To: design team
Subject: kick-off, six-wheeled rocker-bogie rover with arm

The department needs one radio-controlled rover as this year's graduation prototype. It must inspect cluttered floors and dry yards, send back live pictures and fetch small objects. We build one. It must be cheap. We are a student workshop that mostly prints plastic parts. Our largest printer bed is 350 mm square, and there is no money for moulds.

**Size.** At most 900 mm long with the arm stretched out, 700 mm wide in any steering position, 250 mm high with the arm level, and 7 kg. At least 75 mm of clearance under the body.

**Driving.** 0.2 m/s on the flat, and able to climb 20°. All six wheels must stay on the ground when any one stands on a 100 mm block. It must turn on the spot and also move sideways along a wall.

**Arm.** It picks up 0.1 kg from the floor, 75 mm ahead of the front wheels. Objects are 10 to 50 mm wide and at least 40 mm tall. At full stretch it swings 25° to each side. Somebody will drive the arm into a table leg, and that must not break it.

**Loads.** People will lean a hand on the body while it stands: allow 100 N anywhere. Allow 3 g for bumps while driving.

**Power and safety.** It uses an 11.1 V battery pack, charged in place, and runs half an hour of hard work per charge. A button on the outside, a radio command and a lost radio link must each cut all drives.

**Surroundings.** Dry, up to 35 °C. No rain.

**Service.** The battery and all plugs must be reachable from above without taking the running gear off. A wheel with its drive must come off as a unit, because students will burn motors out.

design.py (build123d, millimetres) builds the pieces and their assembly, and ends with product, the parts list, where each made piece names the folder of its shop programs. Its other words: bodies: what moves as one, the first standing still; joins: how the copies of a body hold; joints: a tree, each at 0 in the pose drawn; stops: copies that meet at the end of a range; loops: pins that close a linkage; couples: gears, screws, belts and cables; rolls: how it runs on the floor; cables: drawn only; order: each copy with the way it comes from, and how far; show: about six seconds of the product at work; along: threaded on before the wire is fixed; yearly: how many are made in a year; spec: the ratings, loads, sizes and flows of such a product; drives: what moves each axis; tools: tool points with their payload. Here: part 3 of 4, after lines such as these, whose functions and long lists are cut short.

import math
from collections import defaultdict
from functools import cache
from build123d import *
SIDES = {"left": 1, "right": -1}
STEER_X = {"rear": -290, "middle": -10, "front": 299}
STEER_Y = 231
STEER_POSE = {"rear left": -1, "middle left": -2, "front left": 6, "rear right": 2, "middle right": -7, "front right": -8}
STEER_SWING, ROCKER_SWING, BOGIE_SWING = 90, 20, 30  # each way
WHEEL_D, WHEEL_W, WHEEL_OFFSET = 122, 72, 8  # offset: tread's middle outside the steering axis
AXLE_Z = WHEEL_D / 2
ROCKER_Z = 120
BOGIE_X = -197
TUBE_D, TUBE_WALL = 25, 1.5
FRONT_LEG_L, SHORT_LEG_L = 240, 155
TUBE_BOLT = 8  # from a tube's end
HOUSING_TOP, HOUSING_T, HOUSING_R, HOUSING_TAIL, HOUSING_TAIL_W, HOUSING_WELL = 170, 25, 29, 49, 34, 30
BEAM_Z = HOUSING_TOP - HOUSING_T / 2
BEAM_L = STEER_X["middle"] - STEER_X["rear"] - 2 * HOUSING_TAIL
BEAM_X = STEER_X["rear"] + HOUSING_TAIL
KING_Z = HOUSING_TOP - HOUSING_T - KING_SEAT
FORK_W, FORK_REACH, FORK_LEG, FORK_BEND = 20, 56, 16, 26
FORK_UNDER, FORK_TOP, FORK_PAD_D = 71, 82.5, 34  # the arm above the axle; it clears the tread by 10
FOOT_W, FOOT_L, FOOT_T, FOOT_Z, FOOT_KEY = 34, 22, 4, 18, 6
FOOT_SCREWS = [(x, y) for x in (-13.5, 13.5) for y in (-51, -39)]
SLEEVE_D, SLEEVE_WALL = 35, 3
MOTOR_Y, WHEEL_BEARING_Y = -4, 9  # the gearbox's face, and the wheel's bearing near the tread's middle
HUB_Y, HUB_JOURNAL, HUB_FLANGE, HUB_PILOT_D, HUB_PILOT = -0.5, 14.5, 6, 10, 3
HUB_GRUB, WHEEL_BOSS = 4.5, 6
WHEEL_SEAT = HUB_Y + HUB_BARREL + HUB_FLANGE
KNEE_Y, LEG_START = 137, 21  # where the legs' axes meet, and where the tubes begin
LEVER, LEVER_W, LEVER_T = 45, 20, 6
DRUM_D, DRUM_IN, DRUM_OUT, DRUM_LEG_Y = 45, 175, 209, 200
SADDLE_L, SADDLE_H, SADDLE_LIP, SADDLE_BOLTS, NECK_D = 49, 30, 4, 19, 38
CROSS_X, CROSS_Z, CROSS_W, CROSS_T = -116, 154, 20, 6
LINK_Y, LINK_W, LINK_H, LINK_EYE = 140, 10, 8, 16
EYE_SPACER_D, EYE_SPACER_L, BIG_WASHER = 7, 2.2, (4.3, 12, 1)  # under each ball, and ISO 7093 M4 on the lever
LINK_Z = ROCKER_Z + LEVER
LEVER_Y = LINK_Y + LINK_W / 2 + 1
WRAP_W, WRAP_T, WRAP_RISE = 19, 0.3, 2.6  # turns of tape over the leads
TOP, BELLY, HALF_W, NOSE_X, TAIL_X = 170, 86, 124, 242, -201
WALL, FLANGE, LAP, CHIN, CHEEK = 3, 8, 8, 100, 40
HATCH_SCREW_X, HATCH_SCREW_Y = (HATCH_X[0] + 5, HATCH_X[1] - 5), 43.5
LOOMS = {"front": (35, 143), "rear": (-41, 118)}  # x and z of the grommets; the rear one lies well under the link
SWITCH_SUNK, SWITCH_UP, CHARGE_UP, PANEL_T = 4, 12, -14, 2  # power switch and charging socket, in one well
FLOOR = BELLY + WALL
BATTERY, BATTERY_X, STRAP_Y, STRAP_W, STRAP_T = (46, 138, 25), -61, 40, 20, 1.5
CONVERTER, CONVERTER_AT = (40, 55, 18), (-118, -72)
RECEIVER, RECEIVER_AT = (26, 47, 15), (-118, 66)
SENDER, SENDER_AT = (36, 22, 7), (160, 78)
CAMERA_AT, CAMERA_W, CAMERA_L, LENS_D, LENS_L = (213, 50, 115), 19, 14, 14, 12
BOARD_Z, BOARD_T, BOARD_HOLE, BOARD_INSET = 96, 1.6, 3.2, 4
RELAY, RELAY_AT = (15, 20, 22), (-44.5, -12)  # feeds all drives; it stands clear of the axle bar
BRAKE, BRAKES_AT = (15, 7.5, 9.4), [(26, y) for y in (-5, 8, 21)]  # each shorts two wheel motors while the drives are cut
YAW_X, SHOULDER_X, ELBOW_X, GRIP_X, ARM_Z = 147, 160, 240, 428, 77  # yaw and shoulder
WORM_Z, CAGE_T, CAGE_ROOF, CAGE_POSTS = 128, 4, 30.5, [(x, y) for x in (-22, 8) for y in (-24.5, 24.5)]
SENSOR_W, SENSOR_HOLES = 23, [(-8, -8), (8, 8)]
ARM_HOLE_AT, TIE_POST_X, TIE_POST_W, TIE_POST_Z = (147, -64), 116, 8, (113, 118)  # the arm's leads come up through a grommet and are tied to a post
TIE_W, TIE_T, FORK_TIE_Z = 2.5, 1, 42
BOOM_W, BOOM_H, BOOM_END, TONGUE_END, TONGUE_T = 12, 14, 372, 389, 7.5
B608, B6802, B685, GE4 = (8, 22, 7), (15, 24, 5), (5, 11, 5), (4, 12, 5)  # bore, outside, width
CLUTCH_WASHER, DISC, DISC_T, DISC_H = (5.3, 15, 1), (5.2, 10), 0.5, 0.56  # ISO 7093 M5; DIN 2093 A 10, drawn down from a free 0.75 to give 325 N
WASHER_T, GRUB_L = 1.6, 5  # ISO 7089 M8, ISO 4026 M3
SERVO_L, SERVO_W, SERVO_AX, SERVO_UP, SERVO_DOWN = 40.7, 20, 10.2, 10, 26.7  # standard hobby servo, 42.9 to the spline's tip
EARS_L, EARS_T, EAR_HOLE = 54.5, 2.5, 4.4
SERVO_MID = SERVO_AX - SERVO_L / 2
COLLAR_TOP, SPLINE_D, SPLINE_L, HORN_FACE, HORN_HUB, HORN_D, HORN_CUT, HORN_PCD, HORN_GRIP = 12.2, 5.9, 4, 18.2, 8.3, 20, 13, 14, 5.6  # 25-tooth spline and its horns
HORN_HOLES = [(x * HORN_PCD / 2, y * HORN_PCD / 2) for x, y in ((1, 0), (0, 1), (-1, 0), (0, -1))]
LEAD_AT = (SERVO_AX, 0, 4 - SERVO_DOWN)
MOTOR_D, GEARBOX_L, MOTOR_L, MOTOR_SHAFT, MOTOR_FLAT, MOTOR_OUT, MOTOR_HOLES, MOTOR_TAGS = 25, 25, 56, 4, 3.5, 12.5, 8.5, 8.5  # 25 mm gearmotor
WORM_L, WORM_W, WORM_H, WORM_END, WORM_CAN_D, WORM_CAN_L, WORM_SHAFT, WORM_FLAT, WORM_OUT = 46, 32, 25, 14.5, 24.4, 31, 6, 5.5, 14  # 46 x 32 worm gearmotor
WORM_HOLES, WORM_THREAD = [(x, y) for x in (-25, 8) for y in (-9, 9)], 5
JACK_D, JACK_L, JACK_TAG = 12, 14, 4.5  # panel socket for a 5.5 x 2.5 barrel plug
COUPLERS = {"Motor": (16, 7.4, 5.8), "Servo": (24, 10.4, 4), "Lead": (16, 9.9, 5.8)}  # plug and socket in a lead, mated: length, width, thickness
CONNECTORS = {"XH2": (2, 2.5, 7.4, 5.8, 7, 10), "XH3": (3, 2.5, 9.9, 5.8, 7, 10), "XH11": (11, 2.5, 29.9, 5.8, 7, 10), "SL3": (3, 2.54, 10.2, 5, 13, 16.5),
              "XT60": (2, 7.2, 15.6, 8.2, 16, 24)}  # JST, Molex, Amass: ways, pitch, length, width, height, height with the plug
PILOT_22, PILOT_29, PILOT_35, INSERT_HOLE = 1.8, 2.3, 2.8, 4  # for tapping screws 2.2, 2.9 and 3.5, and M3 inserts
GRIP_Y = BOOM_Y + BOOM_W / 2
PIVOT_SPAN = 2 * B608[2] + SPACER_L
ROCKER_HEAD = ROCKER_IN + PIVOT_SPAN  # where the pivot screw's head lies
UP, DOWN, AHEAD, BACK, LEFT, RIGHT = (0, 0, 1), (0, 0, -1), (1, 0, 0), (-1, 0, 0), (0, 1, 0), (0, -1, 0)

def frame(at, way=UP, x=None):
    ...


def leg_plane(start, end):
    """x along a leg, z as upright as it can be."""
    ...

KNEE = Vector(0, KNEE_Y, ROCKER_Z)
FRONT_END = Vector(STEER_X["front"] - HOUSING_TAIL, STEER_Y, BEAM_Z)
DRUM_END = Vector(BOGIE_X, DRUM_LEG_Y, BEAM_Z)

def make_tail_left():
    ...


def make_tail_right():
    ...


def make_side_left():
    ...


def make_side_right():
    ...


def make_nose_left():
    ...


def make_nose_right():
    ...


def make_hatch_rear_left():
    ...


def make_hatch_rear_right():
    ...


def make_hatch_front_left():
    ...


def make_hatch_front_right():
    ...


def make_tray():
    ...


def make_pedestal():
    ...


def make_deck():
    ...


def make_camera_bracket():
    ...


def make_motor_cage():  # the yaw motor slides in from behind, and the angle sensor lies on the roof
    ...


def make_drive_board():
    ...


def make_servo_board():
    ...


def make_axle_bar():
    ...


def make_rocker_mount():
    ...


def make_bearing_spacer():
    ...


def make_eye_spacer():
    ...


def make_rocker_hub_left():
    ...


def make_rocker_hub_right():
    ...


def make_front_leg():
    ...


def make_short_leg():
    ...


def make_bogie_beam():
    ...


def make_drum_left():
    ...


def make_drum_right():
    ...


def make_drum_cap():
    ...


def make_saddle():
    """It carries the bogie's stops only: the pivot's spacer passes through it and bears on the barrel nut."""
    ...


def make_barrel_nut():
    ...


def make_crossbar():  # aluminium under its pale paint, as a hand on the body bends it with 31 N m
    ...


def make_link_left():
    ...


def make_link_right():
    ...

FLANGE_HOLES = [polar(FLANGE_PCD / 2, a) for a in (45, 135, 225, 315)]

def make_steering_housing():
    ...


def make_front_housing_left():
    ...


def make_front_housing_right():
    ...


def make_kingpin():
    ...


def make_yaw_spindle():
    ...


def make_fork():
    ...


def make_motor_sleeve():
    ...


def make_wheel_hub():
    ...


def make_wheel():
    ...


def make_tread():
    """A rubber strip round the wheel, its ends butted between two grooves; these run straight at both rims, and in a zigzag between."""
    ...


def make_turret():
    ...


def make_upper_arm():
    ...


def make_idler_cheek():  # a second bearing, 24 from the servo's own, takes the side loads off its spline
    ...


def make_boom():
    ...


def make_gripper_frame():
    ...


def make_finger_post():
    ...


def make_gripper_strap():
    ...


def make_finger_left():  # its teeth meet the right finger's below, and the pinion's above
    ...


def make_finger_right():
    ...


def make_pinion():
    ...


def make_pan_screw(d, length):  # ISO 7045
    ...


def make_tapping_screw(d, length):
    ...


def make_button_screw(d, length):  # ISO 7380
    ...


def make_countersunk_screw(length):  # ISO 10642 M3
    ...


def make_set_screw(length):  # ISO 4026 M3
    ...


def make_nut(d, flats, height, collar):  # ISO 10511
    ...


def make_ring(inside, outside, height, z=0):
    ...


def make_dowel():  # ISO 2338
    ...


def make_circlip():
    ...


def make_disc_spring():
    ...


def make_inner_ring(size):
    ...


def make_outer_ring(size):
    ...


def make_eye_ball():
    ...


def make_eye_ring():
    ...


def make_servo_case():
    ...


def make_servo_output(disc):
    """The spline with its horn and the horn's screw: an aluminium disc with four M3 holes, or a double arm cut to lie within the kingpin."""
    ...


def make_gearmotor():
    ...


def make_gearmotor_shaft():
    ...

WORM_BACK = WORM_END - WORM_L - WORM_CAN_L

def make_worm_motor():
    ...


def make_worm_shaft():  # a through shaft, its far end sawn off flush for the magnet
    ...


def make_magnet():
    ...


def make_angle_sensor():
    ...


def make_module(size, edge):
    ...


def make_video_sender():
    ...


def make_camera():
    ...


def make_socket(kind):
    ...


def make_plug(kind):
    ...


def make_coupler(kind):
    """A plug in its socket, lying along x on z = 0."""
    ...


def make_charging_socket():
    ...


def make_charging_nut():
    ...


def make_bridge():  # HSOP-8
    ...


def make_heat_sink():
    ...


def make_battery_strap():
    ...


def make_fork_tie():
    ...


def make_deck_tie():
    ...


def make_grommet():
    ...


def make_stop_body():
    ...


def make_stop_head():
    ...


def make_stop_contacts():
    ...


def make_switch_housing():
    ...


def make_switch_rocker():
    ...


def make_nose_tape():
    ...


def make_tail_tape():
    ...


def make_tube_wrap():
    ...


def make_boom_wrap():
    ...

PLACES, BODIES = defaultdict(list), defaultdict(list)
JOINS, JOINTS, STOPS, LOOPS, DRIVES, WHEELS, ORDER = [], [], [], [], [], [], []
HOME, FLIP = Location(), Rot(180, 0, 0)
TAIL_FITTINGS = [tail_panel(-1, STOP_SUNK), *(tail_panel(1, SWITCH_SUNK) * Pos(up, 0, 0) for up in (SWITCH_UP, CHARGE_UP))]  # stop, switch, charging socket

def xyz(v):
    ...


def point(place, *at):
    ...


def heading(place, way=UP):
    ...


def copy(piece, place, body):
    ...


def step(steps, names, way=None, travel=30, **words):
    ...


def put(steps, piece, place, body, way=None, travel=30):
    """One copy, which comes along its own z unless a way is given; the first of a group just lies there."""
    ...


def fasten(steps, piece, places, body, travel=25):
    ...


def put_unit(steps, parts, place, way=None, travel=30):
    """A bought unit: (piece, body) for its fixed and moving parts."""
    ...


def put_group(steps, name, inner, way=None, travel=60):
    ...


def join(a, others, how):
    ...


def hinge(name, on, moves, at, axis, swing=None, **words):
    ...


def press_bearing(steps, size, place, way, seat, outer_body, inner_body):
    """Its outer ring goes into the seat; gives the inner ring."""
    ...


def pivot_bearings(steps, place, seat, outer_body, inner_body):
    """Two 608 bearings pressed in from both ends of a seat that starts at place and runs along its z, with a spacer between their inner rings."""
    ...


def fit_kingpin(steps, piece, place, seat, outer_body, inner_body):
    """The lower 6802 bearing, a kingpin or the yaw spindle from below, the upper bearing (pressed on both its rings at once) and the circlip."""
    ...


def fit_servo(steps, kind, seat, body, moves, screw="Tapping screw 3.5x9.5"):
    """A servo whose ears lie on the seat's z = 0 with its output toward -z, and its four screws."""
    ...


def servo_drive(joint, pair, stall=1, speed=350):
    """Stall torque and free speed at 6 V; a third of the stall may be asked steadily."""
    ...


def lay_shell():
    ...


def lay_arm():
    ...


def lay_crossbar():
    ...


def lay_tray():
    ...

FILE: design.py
def lay_wheel_unit(steps, station, side, carrier, way):
    """Housing, kingpin, fork, servo, gearmotor and wheel, built aside and pushed into their tube."""
    name, s, unit = f"{station} {side}", SIDES[side], []
    fork, wheel = f"fork {name}", f"wheel {name}"
    axis = Pos(STEER_X[station], s * STEER_Y, 0)
    top = axis * Pos(0, 0, HOUSING_TOP) * Rot(0, 0, 180 * (station == "rear"))
    steered = Rot(0, 0, STEER_POSE[name])
    carried = FORKS[name] = axis * steered * Rot(0, 0, 180 * (s < 0)) * Pos(0, 0, AXLE_Z)
    housing = put(unit, f"Front housing {side}" if station == "front" else "Steering housing", top, carrier)
    fit_kingpin(unit, "Kingpin", axis * steered * Pos(0, 0, KING_Z), housing, carrier, fork)
    crank = put(unit, "Fork", carried, fork, DOWN)
    fasten(unit, "Countersunk screw M3x12", [carried * Pos(x, y, FORK_UNDER) * FLIP for x, y in FLANGE_HOLES], fork)
    pair, LEADS[name] = fit_servo(unit, "Steering", top, carrier, fork, "Tapping screw 3.5x13")
    PLACES["Steering servo output"][-1] = top * steered * Pos(0, 0, EARS_T) * FLIP
    flank = {"rear": 1, "middle": -1, "front": s}[station]
    COUPLED[name] = flank, LEADS[name] * frame((SERVO_MID - 6, flank * SERVO_W / 2, -12), (0, flank, 0), BACK)
    join(pair[0], put(unit, "Servo coupler", COUPLED[name][1], carrier), "glue")  # on foam tape
    hinge(f"steer {name}", carrier, fork, top.position, UP, (-STEER_SWING - STEER_POSE[name], STEER_SWING - STEER_POSE[name]))
    servo_drive(f"steer {name}", pair)

    drive, axle = [], carried * frame((0, 0, 0), LEFT, AHEAD)
    nose = put(drive, "Motor sleeve", carried, fork)
    motor = put_unit(drive, [("Gearmotor", fork), ("Gearmotor shaft", wheel)], axle * Pos(0, 0, MOTOR_Y), heading(axle, DOWN), 65)
    fasten(drive, "Countersunk screw M3x8", [axle * Pos(k * MOTOR_HOLES, 0, MOTOR_Y + SLEEVE_WALL) for k in (-1, 1)], fork)
    press_bearing(drive, B6802, axle * Pos(0, 0, WHEEL_BEARING_Y), UP, nose, fork, wheel)
    put(drive, "Wheel hub", axle * Pos(0, 0, HUB_Y), wheel)
    put(drive, "Set screw M3x5", axle * frame((MOTOR_FLAT - MOTOR_SHAFT / 2 + GRUB_L, 0, HUB_Y + HUB_GRUB), AHEAD), wheel)
    put_group(unit, f"drive {name}", drive, DOWN, 30)
    fasten(unit, "Tapping screw 2.9x13", [carried * Pos(x, y, FOOT_Z + FOOT_T) for x, y in FOOT_SCREWS], fork)
    coupler = put(unit, "Motor coupler", carried * FORK_COUPLER, fork)
    tie, = step(unit, [copy("Fork tie", carried * Pos(0, FORK_LEG - FORK_REACH, FORK_TIE_Z) * Rot(0, 0, 180), fork)], in_place="tied")
    join(tie, [crank, coupler], "tie")
    rim = []
    drum = put(rim, "Wheel", axle * Pos(0, 0, WHEEL_SEAT), wheel)
    tyre, = step(rim, [copy("Tread", axle * Pos(0, 0, WHEEL_OFFSET), wheel)], in_place="wound")
    join(drum, tyre, "glue")  # contact adhesive, on the sanded drum
    put_group(unit, wheel, rim, heading(axle), 70)
    fasten(unit, "Button screw M4x12", [axle * Pos(x, y, WHEEL_SEAT + WHEEL_BOSS) for x, y in FLANGE_HOLES], wheel, 45)
    hinge(wheel, fork, wheel, point(axle, 0, 0, WHEEL_OFFSET), Vector(heading(axle)) * s)
    DRIVES.append({"joint": wheel, "by": motor, "rated": 0.4, "peak": 0.8, "speed": 240})  # what the gearbox bears steadily and briefly, kept by a fuse and the driver's limit; free speed at 11.1 V
    WHEELS.append([wheel, tyre])
    put_group(steps, f"unit {name}", unit, way, 40)


def bolt_through(steps, size, places, half, body):
    fasten(steps, f"Screw {size}", [place * Pos(0, 0, half) for place in places], body, 45)
    fasten(steps, "Lock nut M3", [place * Pos(0, 0, -half) * FLIP for place in places], body, 12)


def tube_bolts(steps, leg, length, body):
    bolt_through(steps, "M3x30", [leg * Pos(x, 0, 0) for x in (TUBE_BOLT, length - TUBE_BOLT)], TUBE_D / 2, body)


def round_tube(leg, s, x, angle):
    """A place on a tube's axis, whose z leans so many degrees inboard of the top."""
    return leg * Pos(x, 0, 0) * Rot(angle * s * math.copysign(1, heading(leg, LEFT)[1]), 0, 0)


def lay_side(side):
    s, rocker, bogie, link = SIDES[side], f"rocker {side}", f"bogie {side}", f"link {side}"
    across, out, inward = (lambda v: Vector(v.X, s * v.Y, v.Z)), (0, s, 0), (0, -s, 0)
    front, short = (leg_plane(across(KNEE), across(end)).location * Pos(LEG_START, 0, 0) for end in (FRONT_END, DRUM_END))
    beam = Pos(BEAM_X, s * STEER_Y, BEAM_Z)
    LEGS[side] = front, short, beam

    steps = []
    hub = put(steps, f"Rocker hub {side}", Pos(0, 0, ROCKER_Z), rocker)
    pivot_bearings(steps, frame((0, s * ROCKER_HEAD, ROCKER_Z), inward), hub, rocker, "body")
    put(steps, "Front leg", front, rocker, heading(front, AHEAD))
    put(steps, "Short leg", short, rocker, heading(short, AHEAD))
    barrel = []
    drum = put(barrel, f"Drum {side}", Pos(BOGIE_X, 0, BEAM_Z), rocker)
    seat = frame((BOGIE_X, s * DRUM_OUT, BEAM_Z), inward)
    pivot_bearings(barrel, seat, drum, rocker, bogie)
    join(put(barrel, "Drum cap", frame((BOGIE_X, s * DRUM_IN, BEAM_Z), out), rocker, inward), drum, "glue")  # a dab of silicone: it prises out
    put_group(steps, f"drum {side}", barrel, heading(short, AHEAD), 40)
    lay_wheel_unit(steps, "front", side, rocker, heading(front, AHEAD))
    for leg, length in ((front, FRONT_LEG_L), (short, SHORT_LEG_L)):
        tube_bolts(steps, leg, length, rocker)
    eyes = []
    bar = put(eyes, f"Link {side}", Pos(0, s * LINK_Y, LINK_Z), link)
    stand = EYE_SPACER_L + GE4[2] / 2
    fore, aft = frame((0, s * (LEVER_Y - stand), LINK_Z), inward), Pos(CROSS_X, s * LINK_Y, CROSS_Z + CROSS_T + stand)
    for place, body in ((fore, rocker), (aft, "crossbar")):
        join(put_unit(eyes, [("Link eye ring", link), ("Link eye ball", body)], place)[0], bar, "press")
        put(eyes, "Eye spacer", place * Pos(0, 0, -stand), body, heading(place, DOWN))
    lever = frame((0, s * LEVER_Y, LINK_Z), out)
    put(steps, "Large washer M4", lever, rocker, inward)
    put_group(steps, link, eyes, inward, 30)
    put(steps, "Screw M4x20", fore * Pos(0, 0, GE4[2] / 2), rocker)
    put(steps, "Large washer M4", lever * Pos(0, 0, LEVER_T), rocker)
    put(steps, "Lock nut M4", lever * Pos(0, 0, LEVER_T + BIG_WASHER[2]), rocker)
    put_group(ORDER, rocker, steps, out)
    put(ORDER, "Button screw M8x40", frame((0, s * ROCKER_HEAD, ROCKER_Z), out), "body", travel=50)
    put(ORDER, "Screw M4x20", aft * Pos(0, 0, GE4[2] / 2), "crossbar")
    put(ORDER, "Lock nut M4", Pos(CROSS_X, s * LINK_Y, CROSS_Z) * FLIP, "crossbar", travel=12)

    steps, clamp = [], Pos(BOGIE_X, s * STEER_Y, BEAM_Z) * Rot(0, 0, 180 * (s < 0))
    put(steps, "Bogie beam", beam * Rot(180 * (s < 0), 0, 0), bogie)
    saddle = put(steps, "Saddle", clamp, bogie, inward)
    bolt_through(steps, "M3x35", [clamp * Pos(s * SADDLE_BOLTS, 0, 0)], SADDLE_H / 2, bogie)
    put(steps, "Barrel nut", frame(clamp.position, AHEAD, inward), bogie, BACK, 70)  # pushed home on the first bolt, and shut in by the second
    bolt_through(steps, "M3x35", [clamp * Pos(-s * SADDLE_BOLTS, 0, 0)], SADDLE_H / 2, bogie)
    lay_wheel_unit(steps, "rear", side, bogie, BACK)
    lay_wheel_unit(steps, "middle", side, bogie, AHEAD)
    tube_bolts(steps, beam, BEAM_L, bogie)
    put(steps, "Bearing spacer", frame((BOGIE_X, s * DRUM_OUT, BEAM_Z), out), bogie, inward)
    put_group(ORDER, bogie, steps, out)
    put(ORDER, "Button screw M8x50", seat * Pos(0, 0, PIVOT_SPAN), bogie, travel=60)

    hinge(rocker, "body", rocker, across(KNEE), LEFT, **({"swing": (-ROCKER_SWING, ROCKER_SWING), "lifted": True, "holds_by": "load"} if s > 0 else {}))  # the right one follows through the links
    hinge(bogie, rocker, bogie, across(DRUM_END), LEFT, (-BOGIE_SWING, BOGIE_SWING), lifted=True, holds_by="load")
    JOINTS.append({"name": link, "type": "ball", "on": rocker, "moves": link, "at": xyz(fore.position), "axis": list(LEFT)})
    LOOPS.append({"between": [link, "crossbar"], "type": "ball", "at": xyz(aft.position), "axis": list(UP)})
    for k in (-1, 1):
        STOPS.append({"joint": bogie, "at": k * BOGIE_SWING, "between": [saddle, drum]})
        if s > 0:
            STOPS.append({"joint": rocker, "at": k * ROCKER_SWING, "between": [hub, "Rocker mount-1"]})

    for piece, leg, body, places in ((f"Front leg-{1 + (s < 0)}", front, rocker, FRONT_WRAPS), (f"Short leg-{1 + (s < 0)}", short, rocker, SHORT_WRAPS), (f"Bogie beam-{1 + (s < 0)}", beam, bogie, BEAM_WRAPS)):
        join(piece, step(ORDER, [copy("Tube wrap", round_tube(leg, s, x, angle), body) for x, angle in places], in_place="wound"), "glue")  # self-adhesive, like the other tapes
    JUMPERS[side] = round_tube(beam, s, 109, 15) * Rot(0, 0, -90) if s > 0 else round_tube(short, s, 90, -15) * Rot(0, 0, 180)
    put(ORDER, "Lead coupler", JUMPERS[side] * Pos(0, 0, TUBE_D / 2 + WRAP_RISE), bogie if s > 0 else rocker)  # joins the rear servo's two extension leads


def lay_hatch():
    join("Boom-1", step(ORDER, [copy("Boom wrap", Pos(BOOM_WRAP, GRIP_Y, ARM_Z), "forearm")], in_place="wound"), "glue")
    join("Deck-1", step(ORDER, [copy("Deck tie", frame((TIE_POST_X, ARM_HOLE_AT[1], TIE_POST_Z[0]), AHEAD, LEFT), "body")], in_place="tied"), "tie")
    step(ORDER, [copy(f"Plug {kind}", seat, "body") for kind, seat in SOCKETS.values()], UP, 80)
    steps = []
    ring = [put(steps, f"Hatch {name}", HOME, "body") for name in ("rear left", "front left", "front right", "rear right")]
    for a, b in zip(ring, ring[1:] + ring[:1]):
        join(a, b, "glue")  # epoxy, over the whole of the ribs' sanded faces
    put_group(ORDER, "hatch", steps, UP)
    fasten(ORDER, "Countersunk screw M3x8", [Pos(x, s * HATCH_SCREW_Y, TOP) for x in HATCH_SCREW_X for s in SIDES.values()], "body")


UNDER = 140  # the bogie's loom winds so far round the short leg, and so stays out from between it and the link
FRONT_WRAPS, SHORT_WRAPS, BEAM_WRAPS, BOOM_WRAP = [(48, 0), (120, 0), (200, 0)], [(62, UNDER), (118, 0)], [(90, 0), (148, 0)], 305  # along and round each tube, and along x
FORK_COUPLER = frame((0, -FORK_REACH, FORK_TIE_Z), RIGHT, UP)
LEADS, FORKS, LEGS, SOCKETS, COUPLED, JUMPERS = {}, {}, {}, {}, {}, {}
lay_shell()
lay_arm()
lay_crossbar()
lay_tray()
lay_side("left")
lay_side("right")
lay_hatch()


# ---------------------------------------------------------------- cables
# Each wheel unit unplugs at two couplers, and every plug of its looms passes the grommets. The arm's extension leads are drawn in one run with the servos' own

CABLES = []
CORE, WIRE, MAIN = 1.2, 1.3, 3.4  # a servo lead's core; 22 and 14 AWG
ORANGE, RED, BROWN, BLUE, DARK = "#e0621f plastic", "#b5281c plastic", "#4a251a plastic", "#24457c plastic", "#15151a plastic"


def cable(d, finishes, way):
    """One core for each finish, side by side along way: (body, point, direction, across). Without a direction it follows its neighbouring points; without across it lies level."""
    cores, side = [[] for _ in finishes], Vector(LEFT)
    for k, (body, at, along, across) in enumerate(way):
        along = Vector(along or (Vector(at) - Vector(way[k - 1][1])).normalized() + (Vector(way[k + 1][1]) - Vector(at)).normalized()).normalized()
        level = Vector(across) if across else along.cross(Vector(UP))
        if level.length > 0.3:
            side = level.normalized() * (-1 if k and level.normalized().dot(side) < -0.5 else 1)
        for n, core in enumerate(cores):
            core.append([body, xyz(Vector(at) + side * d * (n - (len(cores) - 1) / 2)), xyz(along)])
    CABLES.extend({"d": d, "finish": finish, "through": core} for finish, core in zip(finishes, cores))


def lead(way):
    cable(CORE, (BROWN, RED, ORANGE), way)


def via(at, along=None, body="body", place=HOME, across=None):
    return body, point(place, *at), along and heading(place, along), across and heading(place, across)


def into(board, name, pin=None, along=DOWN):
    """The top of a plug: one of its pins, or the middle for a lead of several cores."""
    kind, seat = SOCKETS[board, name]
    ways, pitch, *_, top = CONNECTORS[kind]
    return via((0 if pin is None else (pin - (ways - 1) / 2) * pitch, 0, top), along, place=seat)


def over(end, x, y, z):
    return via(Vector(end[1]) + Vector(x, y, z))


def on_tube(body, leg, s, x, angle, along=None, lift=0):
    return via((0, 0, TUBE_D / 2 + WRAP_RISE / 2 + lift), along, body, round_tube(leg, s, x, angle), LEFT)


def lane(body, leg, s, angle, start, end):
    """A straight run under the tape along a tube, so many degrees inboard of its top."""
    return [on_tube(body, leg, s, x, angle, AHEAD if end > start else BACK) for x in (start, end)]


def through_wall(loom, s, k):
    """The kth way through a grommet: two for leads, four for wires."""
    (x, z), (dx, dz) = LOOMS[loom], (0, 2.6 - 5.2 * k) if k < 2 else (1.6 * (k - 3.5), 0)
    return [via((x + dx, s * y, z + dz), (0, -s, 0)) for y in (HALF_W + 2, HALF_W - 4)]


def coupler_ends(kind, place, body, y=0):
    """Where a lead goes into a coupler, and where the next one leaves it."""
    length, _, thick = COUPLERS[kind]
    return [via((way * length / 2, y, thick / 2), AHEAD, body, place, LEFT) for way in (-1, 1)]


def round_servo(name, body):
    """A steering servo's own lead turns back into the coupler on its flank; gives the start of the extension, toward the tube."""
    flank, place = COUPLED[name]
    inlet, outlet = coupler_ends("Servo", place, body)
    turn = (LEAD_AT, AHEAD), ((19, 8.5 * flank, -21), (0, flank, 0.3)), ((10, 16 * flank, -16), (-1, 0, 0.3))
    lead([via(at, along, body, LEADS[name]) for at, along in turn] + [inlet])
    return [outlet, via((-52, 8 * flank, -1), None, body, LEADS[name])]


def up_the_fork(name, k, finish):
    """A motor's own wire rises from its tag, close to the can's end, into the coupler under the tie; gives the start of the loop that lets the wheel steer."""
    body, place, y = f"fork {name}", FORKS[name], MOTOR_Y - MOTOR_L - 1.8
    inlet, outlet = coupler_ends("Motor", place * FORK_COUPLER, body, -k * CONNECTORS["XH2"][1] / 2)
    cable(WIRE, [finish], [via((k * MOTOR_TAGS, y, z), UP, body, place) for z in (1.2, 10)] + [inlet])
    return [outlet]

def wire_side(side):
    s, rocker, bogie = SIDES[side], f"rocker {side}", f"bogie {side}"
    front, short, beam = LEGS[side]
    at = lambda body, x, y, z, along=None: via((x, s * y, z), along and (along[0], s * along[1], along[2]), body)
    down_front = lambda angle, k: lane(rocker, front, s, angle, 211, 38) + [at(rocker, 35 + k, 146, 155 - k)] + through_wall("front", s, k)
    winding = lambda angle: [on_tube(rocker, short, s, x, angle + UNDER * part, lift=0.4) for x, part in ((99, 0.15), (93, 0.38), (87, 0.62), (81, 0.85))]
    down_short = lambda angle: lane(rocker, short, s, angle, 130, 108) + winding(angle)

    def aboard(angle, k):
        """From the short leg's underside, by a loop that hangs between leg and body."""
        inside = [at("body", -34 + k, 103, 126 - k), at("body", -10, 92 + k, 141 - k)]
        return lane(rocker, short, s, angle + UNDER, 72, 52) + [at(rocker, -50 + k, 136, 111 - k / 2)] + through_wall("rear", s, k) + inside

    def to_servo_board(name, x):
        end = into("Servo board", name)
        return ([via((x, 66, 143), RIGHT), via((end[1][0] - 2, -32, 143), RIGHT)] if s > 0 else [over(end, -2, -16, 26)]) + [end]

    name = f"rear {side}"
    inlet, outlet = coupler_ends("Lead", JUMPERS[side] * Pos(0, 0, TUBE_D / 2 + WRAP_RISE), bogie if s > 0 else rocker)
    if s > 0:
        before = [at(bogie, BOGIE_X - 20, 239, 176), at(bogie, BOGIE_X + 22, 237, 175), at(bogie, -142, 243, 176)]
        after = [at(bogie, -131, 205, 182), at(rocker, -130, 192, 190), at(rocker, -124, 181, 176)] + winding(-21)
    else:
        before = [at(bogie, BOGIE_X, 218, 179), at(rocker, -168, 203, 173)] + lane(rocker, short, s, -21, 130, 108)
        after = [on_tube(rocker, short, s, x, angle, lift=lift) for x, angle, lift in ((75, 18, 8), (80, 60, 7), (79, 98, 2))]
    lead(round_servo(name, bogie) + before + [inlet])
    lead([outlet] + after + aboard(-21, 0) + to_servo_board(name, 2))
    name = f"middle {side}"
    way = lane(bogie, beam, s, -5, 159, 79) + [at(bogie, -174, 215, 182, (0, -1, 0)), at(rocker, -164, 194, 174)] + down_short(-5) + aboard(-5, 1)
    lead(round_servo(name, bogie) + way + to_servo_board(name, 8))
    name = f"front {side}"
    lead(round_servo(name, rocker) + [at(rocker, 232, 219, 173)] + down_front(-3, 0) + to_servo_board(name, 42))

    for pin, (k, finish) in enumerate(((-1, DARK), (1, BLUE))):
        for station in STEER_X:
            name = f"{station} {side}"
            end = into("Drive board", name, pin)
            if station == "front":
                way = [at(f"fork {name}", 310 + k, 172 + k, 142), at(f"fork {name}", 314 + k, 186 + 2 * k, 182), at(rocker, 291, 198 + 2 * k, 195), at(rocker, 256, 203 + 2 * k, 182)]
                way += down_front(20 - 3 * k, 3 + pin)
            elif station == "rear":
                if s > 0:
                    way = [at(f"fork {name}", -302 + k, 170, 142), at(f"fork {name}", -292 + k, 182, 186), at(bogie, -240, 208 + k, 200), at(bogie, BOGIE_X, 214 + k, 190), at(rocker, -168, 195 + k, 177)]
                else:
                    way = [at(f"fork {name}", -287 + k, 170, 150), at(f"fork {name}", -270, 166 + 3 * k, 202), at(rocker, -220, 166 + 6 * k, 220), at(rocker, -176, 180 + 3 * k, 186)]
                way += down_short(22 - 3 * k) + aboard(22 - 3 * k, 2 + pin)
            else:
                way = [at(f"fork {name}", -10 + 2 * k, 174, 142), at(f"fork {name}", -14, 182 + 2 * k, 186), at(bogie, -46, 200 + 2 * k, 202), at(bogie, -66, 220 + 2 * k, 182)] + lane(bogie, beam, s, 20 - 3 * k, 159, 79)
                way += [at(bogie, -170, 213, 177 + k, (0, -1, 0)), at(rocker, -161, 192, 172 + k)] + down_short(10 - 3 * k) + aboard(10 - 3 * k, 4 + pin)
            cable(WIRE, [finish], up_the_fork(name, k, finish) + way + [over(end, -6, 12 * s, 30), end])


def wire_arm():
    def aboard(name, k):
        (x, y), z = ARM_HOLE_AT, TIE_POST_Z[1] + 2 + 1.3 * k
        end = into("Servo board", name)
        loop = [via((181 + 3 * k, -66 - 2 * k, 76 - 2 * k), body="turret"), via((176 + 2 * k, -94 - 2 * k, 73 - 2 * k)), via((153, -92 - 2 * k, 72 - 2 * k))]
        return loop + [via((x + 2 * k, y, h), UP) for h in (CHIN - 4, CHIN + 6)] + [via((TIE_POST_X + d, y, z), BACK) for d in (6, -4)] + [over(end, 14, 4, 20), end]

    lead([via(LEAD_AT, AHEAD, "turret", LEADS["shoulder"]), via((19, 0, -31), DOWN, "turret", LEADS["shoulder"])] + aboard("shoulder", -1))
    turn = (LEAD_AT, AHEAD), ((18.5, 0, -31), DOWN), ((10, 0, -39), BACK), ((-40, 0, -36), BACK)
    lead([via(at, along, "upper arm", LEADS["elbow"]) for at, along in turn] + aboard("elbow", 0))
    turn = (LEAD_AT, AHEAD), ((16, 0, -28), DOWN), ((10, 0, -33.5), BACK), ((-24, 0, -27.6), BACK), ((-30, 0, -33), DOWN), ((-24, 0, -38.5), AHEAD), ((16, 0, -35), (1, 0, 0.5))  # its slack lies folded on the servo
    top = ARM_Z + BOOM_H / 2 + CORE / 2 + 0.3
    lead([via(at, along, "forearm", LEADS["grip"]) for at, along in turn] + [via((x, GRIP_Y, top), BACK, "forearm") for x in (BOOM_END - 22, ELBOW_X + 34)]
          + [via((ELBOW_X + 10, 14, 94), body="forearm"), via((ELBOW_X - 2, -2, 97), body="upper arm"), via((215, -28, 91), body="upper arm")] + aboard("grip", 1))


def wire_body():
    """The wires from the tail go round the battery's ends, so that it lifts straight out through the hatch."""
    worm, (stop, switch, charge), top = Pos(YAW_X, 0, WORM_Z), TAIL_FITTINGS, FLOOR + CONVERTER[2]
    past = lambda y, z, end: [via((x, y, z), AHEAD) for x in (BATTERY_X - 30, BATTERY_X + 26)] + [via((-2, 0.8 * y, z + 2)), over(end, -3, math.copysign(6, y), 22), end]
    for pin, (k, finish) in enumerate(((-1, DARK), (1, RED))):
        end = into("Drive board", "battery", pin)
        x = BATTERY_X + 10 + 4 * k
        cable(MAIN, [finish], [via((x, BATTERY[1] / 2, FLOOR + 12), LEFT), via((x + 8, 92, 122), UP), over(end, -8, 14, 22), end])
        end = into("Drive board", "converter", pin)
        cable(MAIN, [finish], [via((CONVERTER_AT[0] - 8, CONVERTER_AT[1] + 12 - 2 * k, top), UP), via((-92, -80 - 2 * k, 126), AHEAD), via((-42, -80 - 2 * k, 128), AHEAD), over(end, 0, -22, 20), end])
        end = into("Servo board", "converter", pin)
        cable(MAIN, [finish], [via((CONVERTER_AT[0], CONVERTER_AT[1] - 20 - 2 * k, top), UP), via((-88, -96 - 2 * k, 132), AHEAD), via((0, -102 - 2 * k, 148), AHEAD), over(end, -8, -8, 22), end])
        cable(WIRE, [RED], [via((0, k * 6.65, -34), DOWN, place=stop), via((-118, -58 + k, 134))] + past(-75 + k, 135, into("Drive board", "stop", pin)))
        cable(WIRE, [RED], [via((7 * pin, 0, -20), DOWN, place=switch), via((-140, 62 + k, 138))] + past(100 + k, 136, into("Drive board", "switch", pin)))
        cable(WIRE, [finish], [via((0, 4 * pin - 4, -JACK_L - JACK_TAG), DOWN, place=charge), via((-140, 66 + k, 124))] + past(100 + k, 133, into("Drive board", "charge", pin)))
        end = into("Drive board", "yaw", pin)
        cable(WIRE, [finish], [via((WORM_BACK - 8, -8 * k, WORM_H / 2), BACK, place=worm), via((66, 20 - 6 * k, 136)), end])
        end = into("Drive board", "video", pin)
        cable(WIRE, [finish], [via((SENDER_AT[0] - SENDER[0] / 2, SENDER_AT[1] - 2 * k, CHIN + WALL + 4), BACK), via((128, 72 - 2 * k, 116)), over(end, 14, 6, 15), end])
    lead([via((RECEIVER_AT[0], RECEIVER_AT[1] + 15, FLOOR + RECEIVER[2]), UP)] + past(100, 130, into("Drive board", "receiver")))
    over_cage = [via((0, -side / 2, CAGE_ROOF + BOARD_T / 2), RIGHT, place=worm) for side in (SENSOR_W, WORM_W + 8)]
    lead([*over_cage, via((134, -40, 154)), via((100, -30, 146)), into("Drive board", "sensor")])
    lead([via((-CAMERA_L / 2, 0, 4), BACK, place=Pos(*CAMERA_AT)), via((186, 62, 121)), via((SENDER_AT[0] + 12, SENDER_AT[1], CHIN + WALL + SENDER[2]), DOWN)])
    for pin in range(CONNECTORS["XH11"][0]):
        start, end = into("Drive board", "signals", pin, UP), into("Servo board", "signals", pin)
        cable(WIRE, ["grey plastic"], [start, via((Vector(start[1]) + Vector(end[1])) / 2 + Vector(0, 0, 18), RIGHT), end])


wire_side("left")
wire_side("right")
wire_arm()
wire_body()


def copies(piece, shape):
    return [place * shape for place in PLACES[piece]]


if __name__ == "__main__":
    assembly = Compound(children=[
        *copies("Tail left", make_tail_left()),  # Tail left
        *copies("Tail right", make_tail_right()),  # Tail right
        *copies("Side left", make_side_left()),  # Side left
        *copies("Side right", make_side_right()),  # Side right
        *copies("Nose left", make_nose_left()),  # Nose left
        *copies("Nose right", make_nose_right()),  # Nose right
        *copies("Hatch rear left", make_hatch_rear_left()),  # Hatch rear left
        *copies("Hatch rear right", make_hatch_rear_right()),  # Hatch rear right
        *copies("Hatch front left", make_hatch_front_left()),  # Hatch front left
        *copies("Hatch front right", make_hatch_front_right()),  # Hatch front right
        *copies("Tray", make_tray()),  # Tray
        *copies("Deck", make_deck()),  # Deck
        *copies("Pedestal", make_pedestal()),  # Pedestal
        *copies("Motor cage", make_motor_cage()),  # Motor cage
        *copies("Camera bracket", make_camera_bracket()),  # Camera bracket
        *copies("Drive board", make_drive_board()),  # Drive board
        *copies("Servo board", make_servo_board()),  # Servo board
        *copies("Axle bar", make_axle_bar()),  # Axle bar
        *copies("Bearing spacer", make_bearing_spacer()),  # Bearing spacer
        *copies("Rocker mount", make_rocker_mount()),  # Rocker mount
        *copies("Rocker hub left", make_rocker_hub_left()),  # Rocker hub left
        *copies("Rocker hub right", make_rocker_hub_right()),  # Rocker hub right
        *copies("Front leg", make_front_leg()),  # Front leg
        *copies("Short leg", make_short_leg()),  # Short leg
        *copies("Bogie beam", make_bogie_beam()),  # Bogie beam
        *copies("Drum left", make_drum_left()),  # Drum left
        *copies("Drum right", make_drum_right()),  # Drum right
        *copies("Drum cap", make_drum_cap()),  # Drum cap
        *copies("Saddle", make_saddle()),  # Saddle
        *copies("Barrel nut", make_barrel_nut()),  # Barrel nut
        *copies("Crossbar", make_crossbar()),  # Crossbar
        *copies("Eye spacer", make_eye_spacer()),  # Eye spacer
        *copies("Link left", make_link_left()),  # Link left
        *copies("Link right", make_link_right()),  # Link right
        *copies("Steering housing", make_steering_housing()),  # Steering housing
        *copies("Front housing left", make_front_housing_left()),  # Front housing left
        *copies("Front housing right", make_front_housing_right()),  # Front housing right
        *copies("Kingpin", make_kingpin()),  # Kingpin
        *copies("Fork", make_fork()),  # Fork
        *copies("Motor sleeve", make_motor_sleeve()),  # Motor sleeve
        *copies("Wheel hub", make_wheel_hub()),  # Wheel hub
        *copies("Wheel", make_wheel()),  # Wheel
        *copies("Tread", make_tread()),  # Tread
        *copies("Yaw spindle", make_yaw_spindle()),  # Yaw spindle
        *copies("Turret", make_turret()),  # Turret
        *copies("Upper arm", make_upper_arm()),  # Upper arm
        *copies("Idler cheek", make_idler_cheek()),  # Idler cheek
        *copies("Boom", make_boom()),  # Boom
        *copies("Gripper frame", make_gripper_frame()),  # Gripper frame
        *copies("Finger post", make_finger_post()),  # Finger post
        *copies("Gripper strap", make_gripper_strap()),  # Gripper strap
        *copies("Finger left", make_finger_left()),  # Finger left
        *copies("Finger right", make_finger_right()),  # Finger right
        *copies("Pinion", make_pinion()),  # Pinion
        *copies("Steering servo case", make_servo_case()),  # Steering servo case
        *copies("Steering servo output", make_servo_output(disc=False)),  # Steering servo output
        *copies("Gripper servo case", make_servo_case()),  # Gripper servo case
        *copies("Gripper servo output", make_servo_output(disc=True)),  # Gripper servo output
        *copies("Shoulder servo case", make_servo_case()),  # Shoulder servo case
        *copies("Shoulder servo output", make_servo_output(disc=True)),  # Shoulder servo output
        *copies("Elbow servo case", make_servo_case()),  # Elbow servo case
        *copies("Elbow servo output", make_servo_output(disc=True)),  # Elbow servo output
        *copies("Gearmotor", make_gearmotor()),  # Gearmotor
        *copies("Gearmotor shaft", make_gearmotor_shaft()),  # Gearmotor shaft
        *copies("Yaw motor", make_worm_motor()),  # Yaw motor
        *copies("Yaw motor shaft", make_worm_shaft()),  # Yaw motor shaft
        *copies("Sensor magnet", make_magnet()),  # Sensor magnet
        *copies("Angle sensor", make_angle_sensor()),  # Angle sensor
        *copies("Camera", make_camera()),  # Camera
        *copies("Video sender", make_video_sender()),  # Video sender
        *copies("Radio receiver", make_module(RECEIVER, 2)),  # Radio receiver
        *copies("Servo converter", make_module(CONVERTER, 2)),  # Servo converter
        *copies("Battery", make_module(BATTERY, 2)),  # Battery
        *copies("Motor bridge", make_bridge()),  # Motor bridge
        *copies("Heat sink", make_heat_sink()),  # Heat sink
        *copies("Drive relay", make_module(RELAY, 0.5)),  # Drive relay
        *copies("Brake relay", make_module(BRAKE, 0.5)),  # Brake relay
        *copies("Battery strap", make_battery_strap()),  # Battery strap
        *copies("Fork tie", make_fork_tie()),  # Fork tie
        *copies("Deck tie", make_deck_tie()),  # Deck tie
        *copies("Grommet", make_grommet()),  # Grommet
        *copies("Stop button body", make_stop_body()),  # Stop button body
        *copies("Stop button head", make_stop_head()),  # Stop button head
        *copies("Stop button nut", make_ring(16, 20, 4, -PANEL_T - 4)),  # Stop button nut
        *copies("Stop button contacts", make_stop_contacts()),  # Stop button contacts
        *copies("Power switch housing", make_switch_housing()),  # Power switch housing
        *copies("Power switch rocker", make_switch_rocker()),  # Power switch rocker
        *copies("Charging socket", make_charging_socket()),  # Charging socket
        *copies("Charging socket nut", make_charging_nut()),  # Charging socket nut
        *copies("Nose tape", make_nose_tape()),  # Nose tape
        *copies("Tail tape", make_tail_tape()),  # Tail tape
        *copies("Tube wrap", make_tube_wrap()),  # Tube wrap
        *copies("Boom wrap", make_boom_wrap()),  # Boom wrap
        *copies("Bearing 608 outer ring", make_outer_ring(B608)),  # Bearing 608 outer ring
        *copies("Bearing 608 inner ring", make_inner_ring(B608)),  # Bearing 608 inner ring
        *copies("Bearing 6802 outer ring", make_outer_ring(B6802)),  # Bearing 6802 outer ring
        *copies("Bearing 6802 inner ring", make_inner_ring(B6802)),  # Bearing 6802 inner ring
        *copies("Bearing 685 outer ring", make_outer_ring(B685)),  # Bearing 685 outer ring
        *copies("Bearing 685 inner ring", make_inner_ring(B685)),  # Bearing 685 inner ring
        *copies("Link eye ring", make_eye_ring()),  # Link eye ring
        *copies("Link eye ball", make_eye_ball()),  # Link eye ball
        *copies("Insert M3x4", make_ring(3, INSERT_HOLE, 4, -4)),  # Insert M3x4
        *copies("Insert M3x6", make_ring(3, INSERT_HOLE, 6, -6)),  # Insert M3x6
        *copies("Washer M8", make_ring(8.4, 16, WASHER_T)),  # Washer M8
        *copies("Large washer M4", make_ring(*BIG_WASHER)),  # Large washer M4
        *copies("Large washer M5", make_ring(*CLUTCH_WASHER)),  # Large washer M5
        *copies("Disc spring", make_disc_spring()),  # Disc spring
        *copies("Circlip 15", make_circlip()),  # Circlip 15
        *copies("Dowel 5x14", make_dowel()),  # Dowel 5x14
        *copies("Lock nut M3", make_nut(3, 5.5, 2.4, 1.6)),  # Lock nut M3
        *copies("Lock nut M4", make_nut(4, 7, 3.2, 1.8)),  # Lock nut M4
        *copies("Lock nut M8", make_nut(8, 13, 6.8, 2.4)),  # Lock nut M8
        *copies("Screw M2x6", make_pan_screw(2, 6)),  # Screw M2x6
        *copies("Screw M3x8", make_pan_screw(3, 8)),  # Screw M3x8
        *copies("Screw M3x30", make_pan_screw(3, 30)),  # Screw M3x30
        *copies("Screw M3x35", make_pan_screw(3, 35)),  # Screw M3x35
        *copies("Screw M4x20", make_pan_screw(4, 20)),  # Screw M4x20
        *copies("Screw M4x40", make_pan_screw(4, 40)),  # Screw M4x40
        *copies("Button screw M4x12", make_button_screw(4, 12)),  # Button screw M4x12
        *copies("Button screw M5x12", make_button_screw(5, 12)),  # Button screw M5x12
        *copies("Button screw M8x40", make_button_screw(8, 40)),  # Button screw M8x40
        *copies("Button screw M8x45", make_button_screw(8, 45)),  # Button screw M8x45
        *copies("Button screw M8x50", make_button_screw(8, 50)),  # Button screw M8x50
        *copies("Countersunk screw M3x8", make_countersunk_screw(8)),  # Countersunk screw M3x8
        *copies("Countersunk screw M3x10", make_countersunk_screw(10)),  # Countersunk screw M3x10
        *copies("Countersunk screw M3x12", make_countersunk_screw(12)),  # Countersunk screw M3x12
        *copies("Set screw M3x5", make_set_screw(5)),  # Set screw M3x5
        *copies("Tapping screw 2.2x6.5", make_tapping_screw(2.2, 6.5)),  # Tapping screw 2.2x6.5
        *copies("Tapping screw 2.9x9.5", make_tapping_screw(2.9, 9.5)),  # Tapping screw 2.9x9.5
        *copies("Tapping screw 2.9x13", make_tapping_screw(2.9, 13)),  # Tapping screw 2.9x13
        *copies("Tapping screw 3.5x9.5", make_tapping_screw(3.5, 9.5)),  # Tapping screw 3.5x9.5
        *copies("Tapping screw 3.5x13", make_tapping_screw(3.5, 13)),  # Tapping screw 3.5x13
        *copies("Socket XH2", make_socket("XH2")),  # Socket XH2
        *copies("Plug XH2", make_plug("XH2")),  # Plug XH2
        *copies("Socket XH3", make_socket("XH3")),  # Socket XH3
        *copies("Plug XH3", make_plug("XH3")),  # Plug XH3
        *copies("Socket XH11", make_socket("XH11")),  # Socket XH11
        *copies("Plug XH11", make_plug("XH11")),  # Plug XH11
        *copies("Socket SL3", make_socket("SL3")),  # Socket SL3
        *copies("Plug SL3", make_plug("SL3")),  # Plug SL3
        *copies("Socket XT60", make_socket("XT60")),  # Socket XT60
        *copies("Plug XT60", make_plug("XT60")),  # Plug XT60
        *copies("Motor coupler", make_coupler("Motor")),  # Motor coupler
        *copies("Servo coupler", make_coupler("Servo")),  # Servo coupler
        *copies("Lead coupler", make_coupler("Lead")),  # Lead coupler
    ])


def made(folder, material, finish):
    return {"folder": folder, "material": material, "finish": finish}


def bought(name, material, finish, grams, **words):
    return {"bought": name, "material": material, "finish": finish, "grams": grams, **words}


def tapped(d, pitch, at, way, depth):
    return {"male": False, "d": d, "pitch": pitch, "from": xyz(at), "to": xyz(Vector(at) + Vector(way) * depth)}


SILVER, PALE, GREY, BLACK, PAINTED = "#b4b6b0 plastic", "#c9c8be plastic", "#909396 plastic", "#1b1b1c plastic", "black paint"
BAR_STOCK, TUBE_STOCK = "aluminium 6061-T6", "aluminium 6063-T6"
SERVO_55 = "servo MG996R with horn, metal gears, 6 V, 1 N m at stall"
SERVO_60, SERVO_65 = "servo DS3218 with disc horn, 180 deg, 1.8 N m at stall on 6 V", "servo DS3235 with disc horn, 180 deg, 2.6 N m at stall on 6 V"
GEARMOTOR, WORM = "gear motor 25 mm, 12 V, 172:1, 43 rpm, 1.8 N m and 2.1 A at stall", "worm gear motor JGY-370 with through shaft, 12 V, 10 rpm, 1 N m"
STOP, SWITCH = "emergency stop button 16 mm, 30 mm head, twist release, 1 NC", "rectangular rocker switch 21 x 15, cut-out 19.2 x 13, 1-pole, 6 A"
EYE, JACK = "spherical plain bearing GE4 C, 4 x 12 x 5", "panel socket for a 5.5 x 2.5 charging plug, with M12 nut, 5 A"
HORN_THREADS = [tapped(3, 0.5, (x, y, HORN_FACE), DOWN, 2.5) for x, y in HORN_HOLES]  # through the disc, as sold
TURN_ON_SPOT = {f"steer {station} {side}": round(-s * math.degrees(math.atan2(x - STEER_X["middle"], STEER_Y)) - STEER_POSE[f"{station} {side}"]) for station, x in STEER_X.items() for side, s in SIDES.items()}
STRAIGHT = {f"steer {name}": -angle for name, angle in STEER_POSE.items()}

product = {
    "name": "Six-wheeled rocker-bogie rover with arm",
    "yearly": 1,  # a graduation prototype
    "pieces": {
        "Tail left": made("tail_left", "PETG", SILVER),
        "Tail right": made("tail_right", "PETG", SILVER),
        "Side left": made("side_left", "PETG", SILVER),
        "Side right": made("side_right", "PETG", SILVER),
        "Nose left": made("nose_left", "PETG", SILVER),
        "Nose right": made("nose_right", "PETG", SILVER),
        "Hatch rear left": made("hatch_rear_left", "PETG", SILVER),
        "Hatch rear right": made("hatch_rear_right", "PETG", SILVER),
        "Hatch front left": made("hatch_front_left", "PETG", SILVER),
        "Hatch front right": made("hatch_front_right", "PETG", SILVER),
        "Tray": made("tray", "PETG", PALE),
        "Deck": made("deck", "PETG", PALE),
        "Pedestal": made("pedestal", "PETG", PALE),
        "Motor cage": made("motor_cage", "PETG", PALE),
        "Camera bracket": made("camera_bracket", "PETG", PALE),
        "Drive board": made("drive_board", "FR4", "green"),
        "Servo board": made("servo_board", "FR4", "green"),
        "Axle bar": made("axle_bar", BAR_STOCK, "aluminium"),
        "Bearing spacer": made("bearing_spacer", BAR_STOCK, "aluminium"),
        "Rocker mount": made("rocker_mount", "PETG", BLACK),
        "Rocker hub left": made("rocker_hub_left", "PETG", PALE),
        "Rocker hub right": made("rocker_hub_right", "PETG", PALE),
        "Front leg": made("front_leg", TUBE_STOCK, PAINTED),
        "Short leg": made("short_leg", TUBE_STOCK, PAINTED),
        "Bogie beam": made("bogie_beam", TUBE_STOCK, PAINTED),
        "Drum left": made("drum_left", "PETG", SILVER),
        "Drum right": made("drum_right", "PETG", SILVER),
        "Drum cap": made("drum_cap", "PETG", SILVER),
        "Saddle": made("saddle", "PETG", PALE),
        "Barrel nut": made("barrel_nut", BAR_STOCK, "aluminium"),
        "Crossbar": made("crossbar", BAR_STOCK, "#c9c8be paint"),
        "Eye spacer": made("eye_spacer", BAR_STOCK, "aluminium"),
        "Link left": made("link_left", "PETG", PALE),
        "Link right": made("link_right", "PETG", PALE),
        "Steering housing": made("steering_housing", "PETG", PALE),
        "Front housing left": made("front_housing_left", "PETG", PALE),
        "Front housing right": made("front_housing_right", "PETG", PALE),
        "Kingpin": made("kingpin", BAR_STOCK, "aluminium"),
        "Fork": made("fork", "PETG", PALE),
        "Motor sleeve": made("motor_sleeve", "PETG", GREY),
        "Wheel hub": made("wheel_hub", BAR_STOCK, "aluminium"),
        "Wheel": made("wheel", "PETG", BLACK),
        "Tread": made("tread", "rubber NR", "black rubber"),
        "Yaw spindle": made("yaw_spindle", BAR_STOCK, "aluminium"),
        "Turret": made("turret", "PETG", BLACK),
        "Upper arm": made("upper_arm", "PETG", BLACK),
        "Idler cheek": made("idler_cheek", "PETG", BLACK),
        "Boom": made("boom", "PETG", BLACK),
        "Gripper frame": made("gripper_frame", "PETG", BLACK),
        "Finger post": made("finger_post", BAR_STOCK, "aluminium"),
        "Gripper strap": made("gripper_strap", "PETG", BLACK),
        "Finger left": made("finger_left", "PETG", BLACK),
        "Finger right": made("finger_right", "PETG", BLACK),
        "Pinion": made("pinion", "PETG", BLACK),
        "Steering servo case": bought(SERVO_55, "pa6, glass-filled", "black plastic", 53),
        "Steering servo output": bought(SERVO_55, "pom", "black plastic", 2),
        "Gripper servo case": bought(SERVO_55, "pa6, glass-filled", "black plastic", 53),
        "Gripper servo output": bought(SERVO_55, "aluminium", "aluminium", 4, threads=HORN_THREADS),
        "Shoulder servo case": bought(SERVO_65, "pa6, glass-filled", "black plastic", 64),
        "Shoulder servo output": bought(SERVO_65, "aluminium", "aluminium", 4, threads=HORN_THREADS),
        "Elbow servo case": bought(SERVO_60, "pa6, glass-filled", "black plastic", 59),
        "Elbow servo output": bought(SERVO_60, "aluminium", "aluminium", 4, threads=HORN_THREADS),
        "Gearmotor": bought(GEARMOTOR, "steel", "zinc steel", 92, threads=[tapped(3, 0.5, (k * MOTOR_HOLES, 0, 0), DOWN, 6) for k in (-1, 1)]),
        "Gearmotor shaft": bought(GEARMOTOR, "steel", "steel", 1.7),
        "Yaw motor": bought(WORM, "zinc alloy", "zinc alloy", 147, threads=[tapped(3, 0.5, (x, y, 0), DOWN, WORM_THREAD) for x, y in WORM_HOLES]),
        "Yaw motor shaft": bought(WORM, "steel", "steel", 8.6),
        "Sensor magnet": bought("neodymium disc magnet 6 x 3, magnetised across its diameter", "neodymium", "nickel", 0.64),
        "Angle sensor": bought("magnetic angle sensor module AS5600, 5 V, analogue output", "FR4", "white plastic", 2),
        "Camera": bought("FPV camera 19 x 19, 12 V 1 W", "ABS", "black plastic", 9, threads=[tapped(2, 0.4, (0, k * CAMERA_W / 2, 0), (0, -k, 0), 4) for k in (-1, 1)]),
        "Video sender": bought("video transmitter 5.8 GHz 25 mW with aerial, 12 V 1 W", "aluminium", "black plastic", 12),
        "Radio receiver": bought("radio control receiver 2.4 GHz, serial output, 5 V 0.2 W", "ABS", "black plastic", 15),
        "Servo converter": bought("step-down converter module (UBEC), 11.1 V to 6 V 25 A", "aluminium", "blue plastic", 74),
        "Battery": bought("lithium polymer battery pack 3S 11.1 V 5 Ah with 40 A protection and balancing board, thermistor and XT60 plug", "lithium polymer cells", "blue plastic", 380),
        "Motor bridge": bought("H-bridge motor driver chip DRV8871, HSOP-8, 3.6 A", "epoxy", "black plastic", 0.07),
        "Heat sink": bought("self-adhesive heat sink 6.5 x 6.5 x 5", "aluminium", "aluminium", 0.34),
        "Drive relay": bought("car relay with board pins, 12 V coil, 35 A, 1 NO, 20 x 15 x 22", "pa66", "black plastic", 20),
        "Brake relay": bought("signal relay, 12 V 140 mW coil, 2 changeover contacts of 2 A, 15 x 7.5 x 9.4", "pa66", "black plastic", 2),
        "Battery strap": bought("hook-and-loop strap 20 x 200", "fabric", "black fabric", 3),
        "Fork tie": bought("nylon cable tie, 2.5 wide, 160 long", "pa66", "white plastic", 0.3, flexible=True),
        "Deck tie": bought("nylon cable tie, 2.5 wide, 100 long", "pa66", "white plastic", 0.2, flexible=True),
        "Grommet": bought("rubber grommet for a 18 mm hole, 18 x 14, 1.5 mm panel", "rubber", "black rubber", 1.56, flexible=True),
        "Stop button body": bought(STOP, "pa6", "black plastic", 5, threads=[{**tapped(16, 1, (0, 0, -0.5), DOWN, 9), "male": True}]),
        "Stop button head": bought(STOP, "pa6", "red plastic", 6),
        "Stop button nut": bought(STOP, "pa6", "grey plastic", 1.5, threads=[tapped(16, 1, (0, 0, -PANEL_T), DOWN, 4)]),
        "Stop button contacts": bought(STOP, "pa6", "grey plastic", 5),
        "Power switch housing": bought(SWITCH, "pa66", "black plastic", 2.8),
        "Power switch rocker": bought(SWITCH, "pa66", "black plastic", 0.9),
        "Charging socket": bought(JACK, "pa66", "black plastic", 2.5, threads=[{**tapped(JACK_D, 1, (0, 0, -0.5), DOWN, JACK_L - 0.5), "male": True}]),
        "Charging socket nut": bought(JACK, "brass", "nickel", 2.07, threads=[tapped(JACK_D, 1, (0, 0, -PANEL_T), DOWN, 4.3)]),
        "Nose tape": bought("self-adhesive cloth tape 24 mm", "fabric", "white plastic", 1, flexible=True),
        "Tail tape": bought("self-adhesive cloth tape 24 mm, short", "fabric", "white plastic", 0.7, flexible=True),
        "Tube wrap": bought("PVC insulating tape 19 mm, two turns", "PVC", "black plastic", 0.6, flexible=True),
        "Boom wrap": bought("PVC insulating tape 19 mm, two short turns", "PVC", "black plastic", 0.4, flexible=True),
        "Bearing 608 outer ring": {"bought": "BEARING 608"},
        "Bearing 608 inner ring": {"bought": "BEARING 608"},
        "Bearing 6802 outer ring": {"bought": "BEARING 6802"},
        "Bearing 6802 inner ring": {"bought": "BEARING 6802"},
        "Bearing 685 outer ring": {"bought": "BEARING 685"},
        "Bearing 685 inner ring": {"bought": "BEARING 685"},
        "Link eye ring": bought(EYE, "bearing steel", "steel", 1.8),
        "Link eye ball": bought(EYE, "bearing steel", "chrome", 1.3),
        "Insert M3x4": {"bought": "INSERT M3x4"},
        "Insert M3x6": {"bought": "INSERT M3x6"},
        "Washer M8": {"bought": "ISO7089 M8"},
        "Large washer M4": bought("large washer ISO 7093, M4", "mild steel", "zinc steel", 0.77),
        "Large washer M5": bought("large washer ISO 7093, M5", "mild steel", "zinc steel", 1.21),
        "Disc spring": bought("disc spring DIN 2093 A, 10 x 5.2 x 0.5, 325 N", "spring steel 51CrV4", "phosphated, dark grey", 0.22, flexible=True),
        "Circlip 15": bought("shaft circlip DIN 471 15 x 1, groove 14.3 x 1.1", "spring steel", "blackened spring steel", 0.72, flexible=True),
        "Dowel 5x14": {"bought": "ISO2338 5x14"},
        "Lock nut M3": {"bought": "ISO10511 M3"},
        "Lock nut M4": {"bought": "ISO10511 M4"},
        "Lock nut M8": {"bought": "ISO7040 M8"},
        "Screw M2x6": {"bought": "ISO7045 M2x6"},
        "Screw M3x8": {"bought": "ISO7045 M3x8"},
        "Screw M3x30": {"bought": "ISO7045 M3x30"},
        "Screw M3x35": {"bought": "ISO7045 M3x35"},
        "Screw M4x20": {"bought": "ISO7045 M4x20"},
        "Screw M4x40": {"bought": "ISO7045 M4x40"},
        "Button screw M4x12": {"bought": "ISO7380 M4x12"},
        "Button screw M5x12": {"bought": "ISO7380 M5x12"},
        "Button screw M8x40": {"bought": "ISO7380 M8x40"},
        "Button screw M8x45": {"bought": "ISO7380 M8x45"},
        "Button screw M8x50": {"bought": "ISO7380 M8x50"},
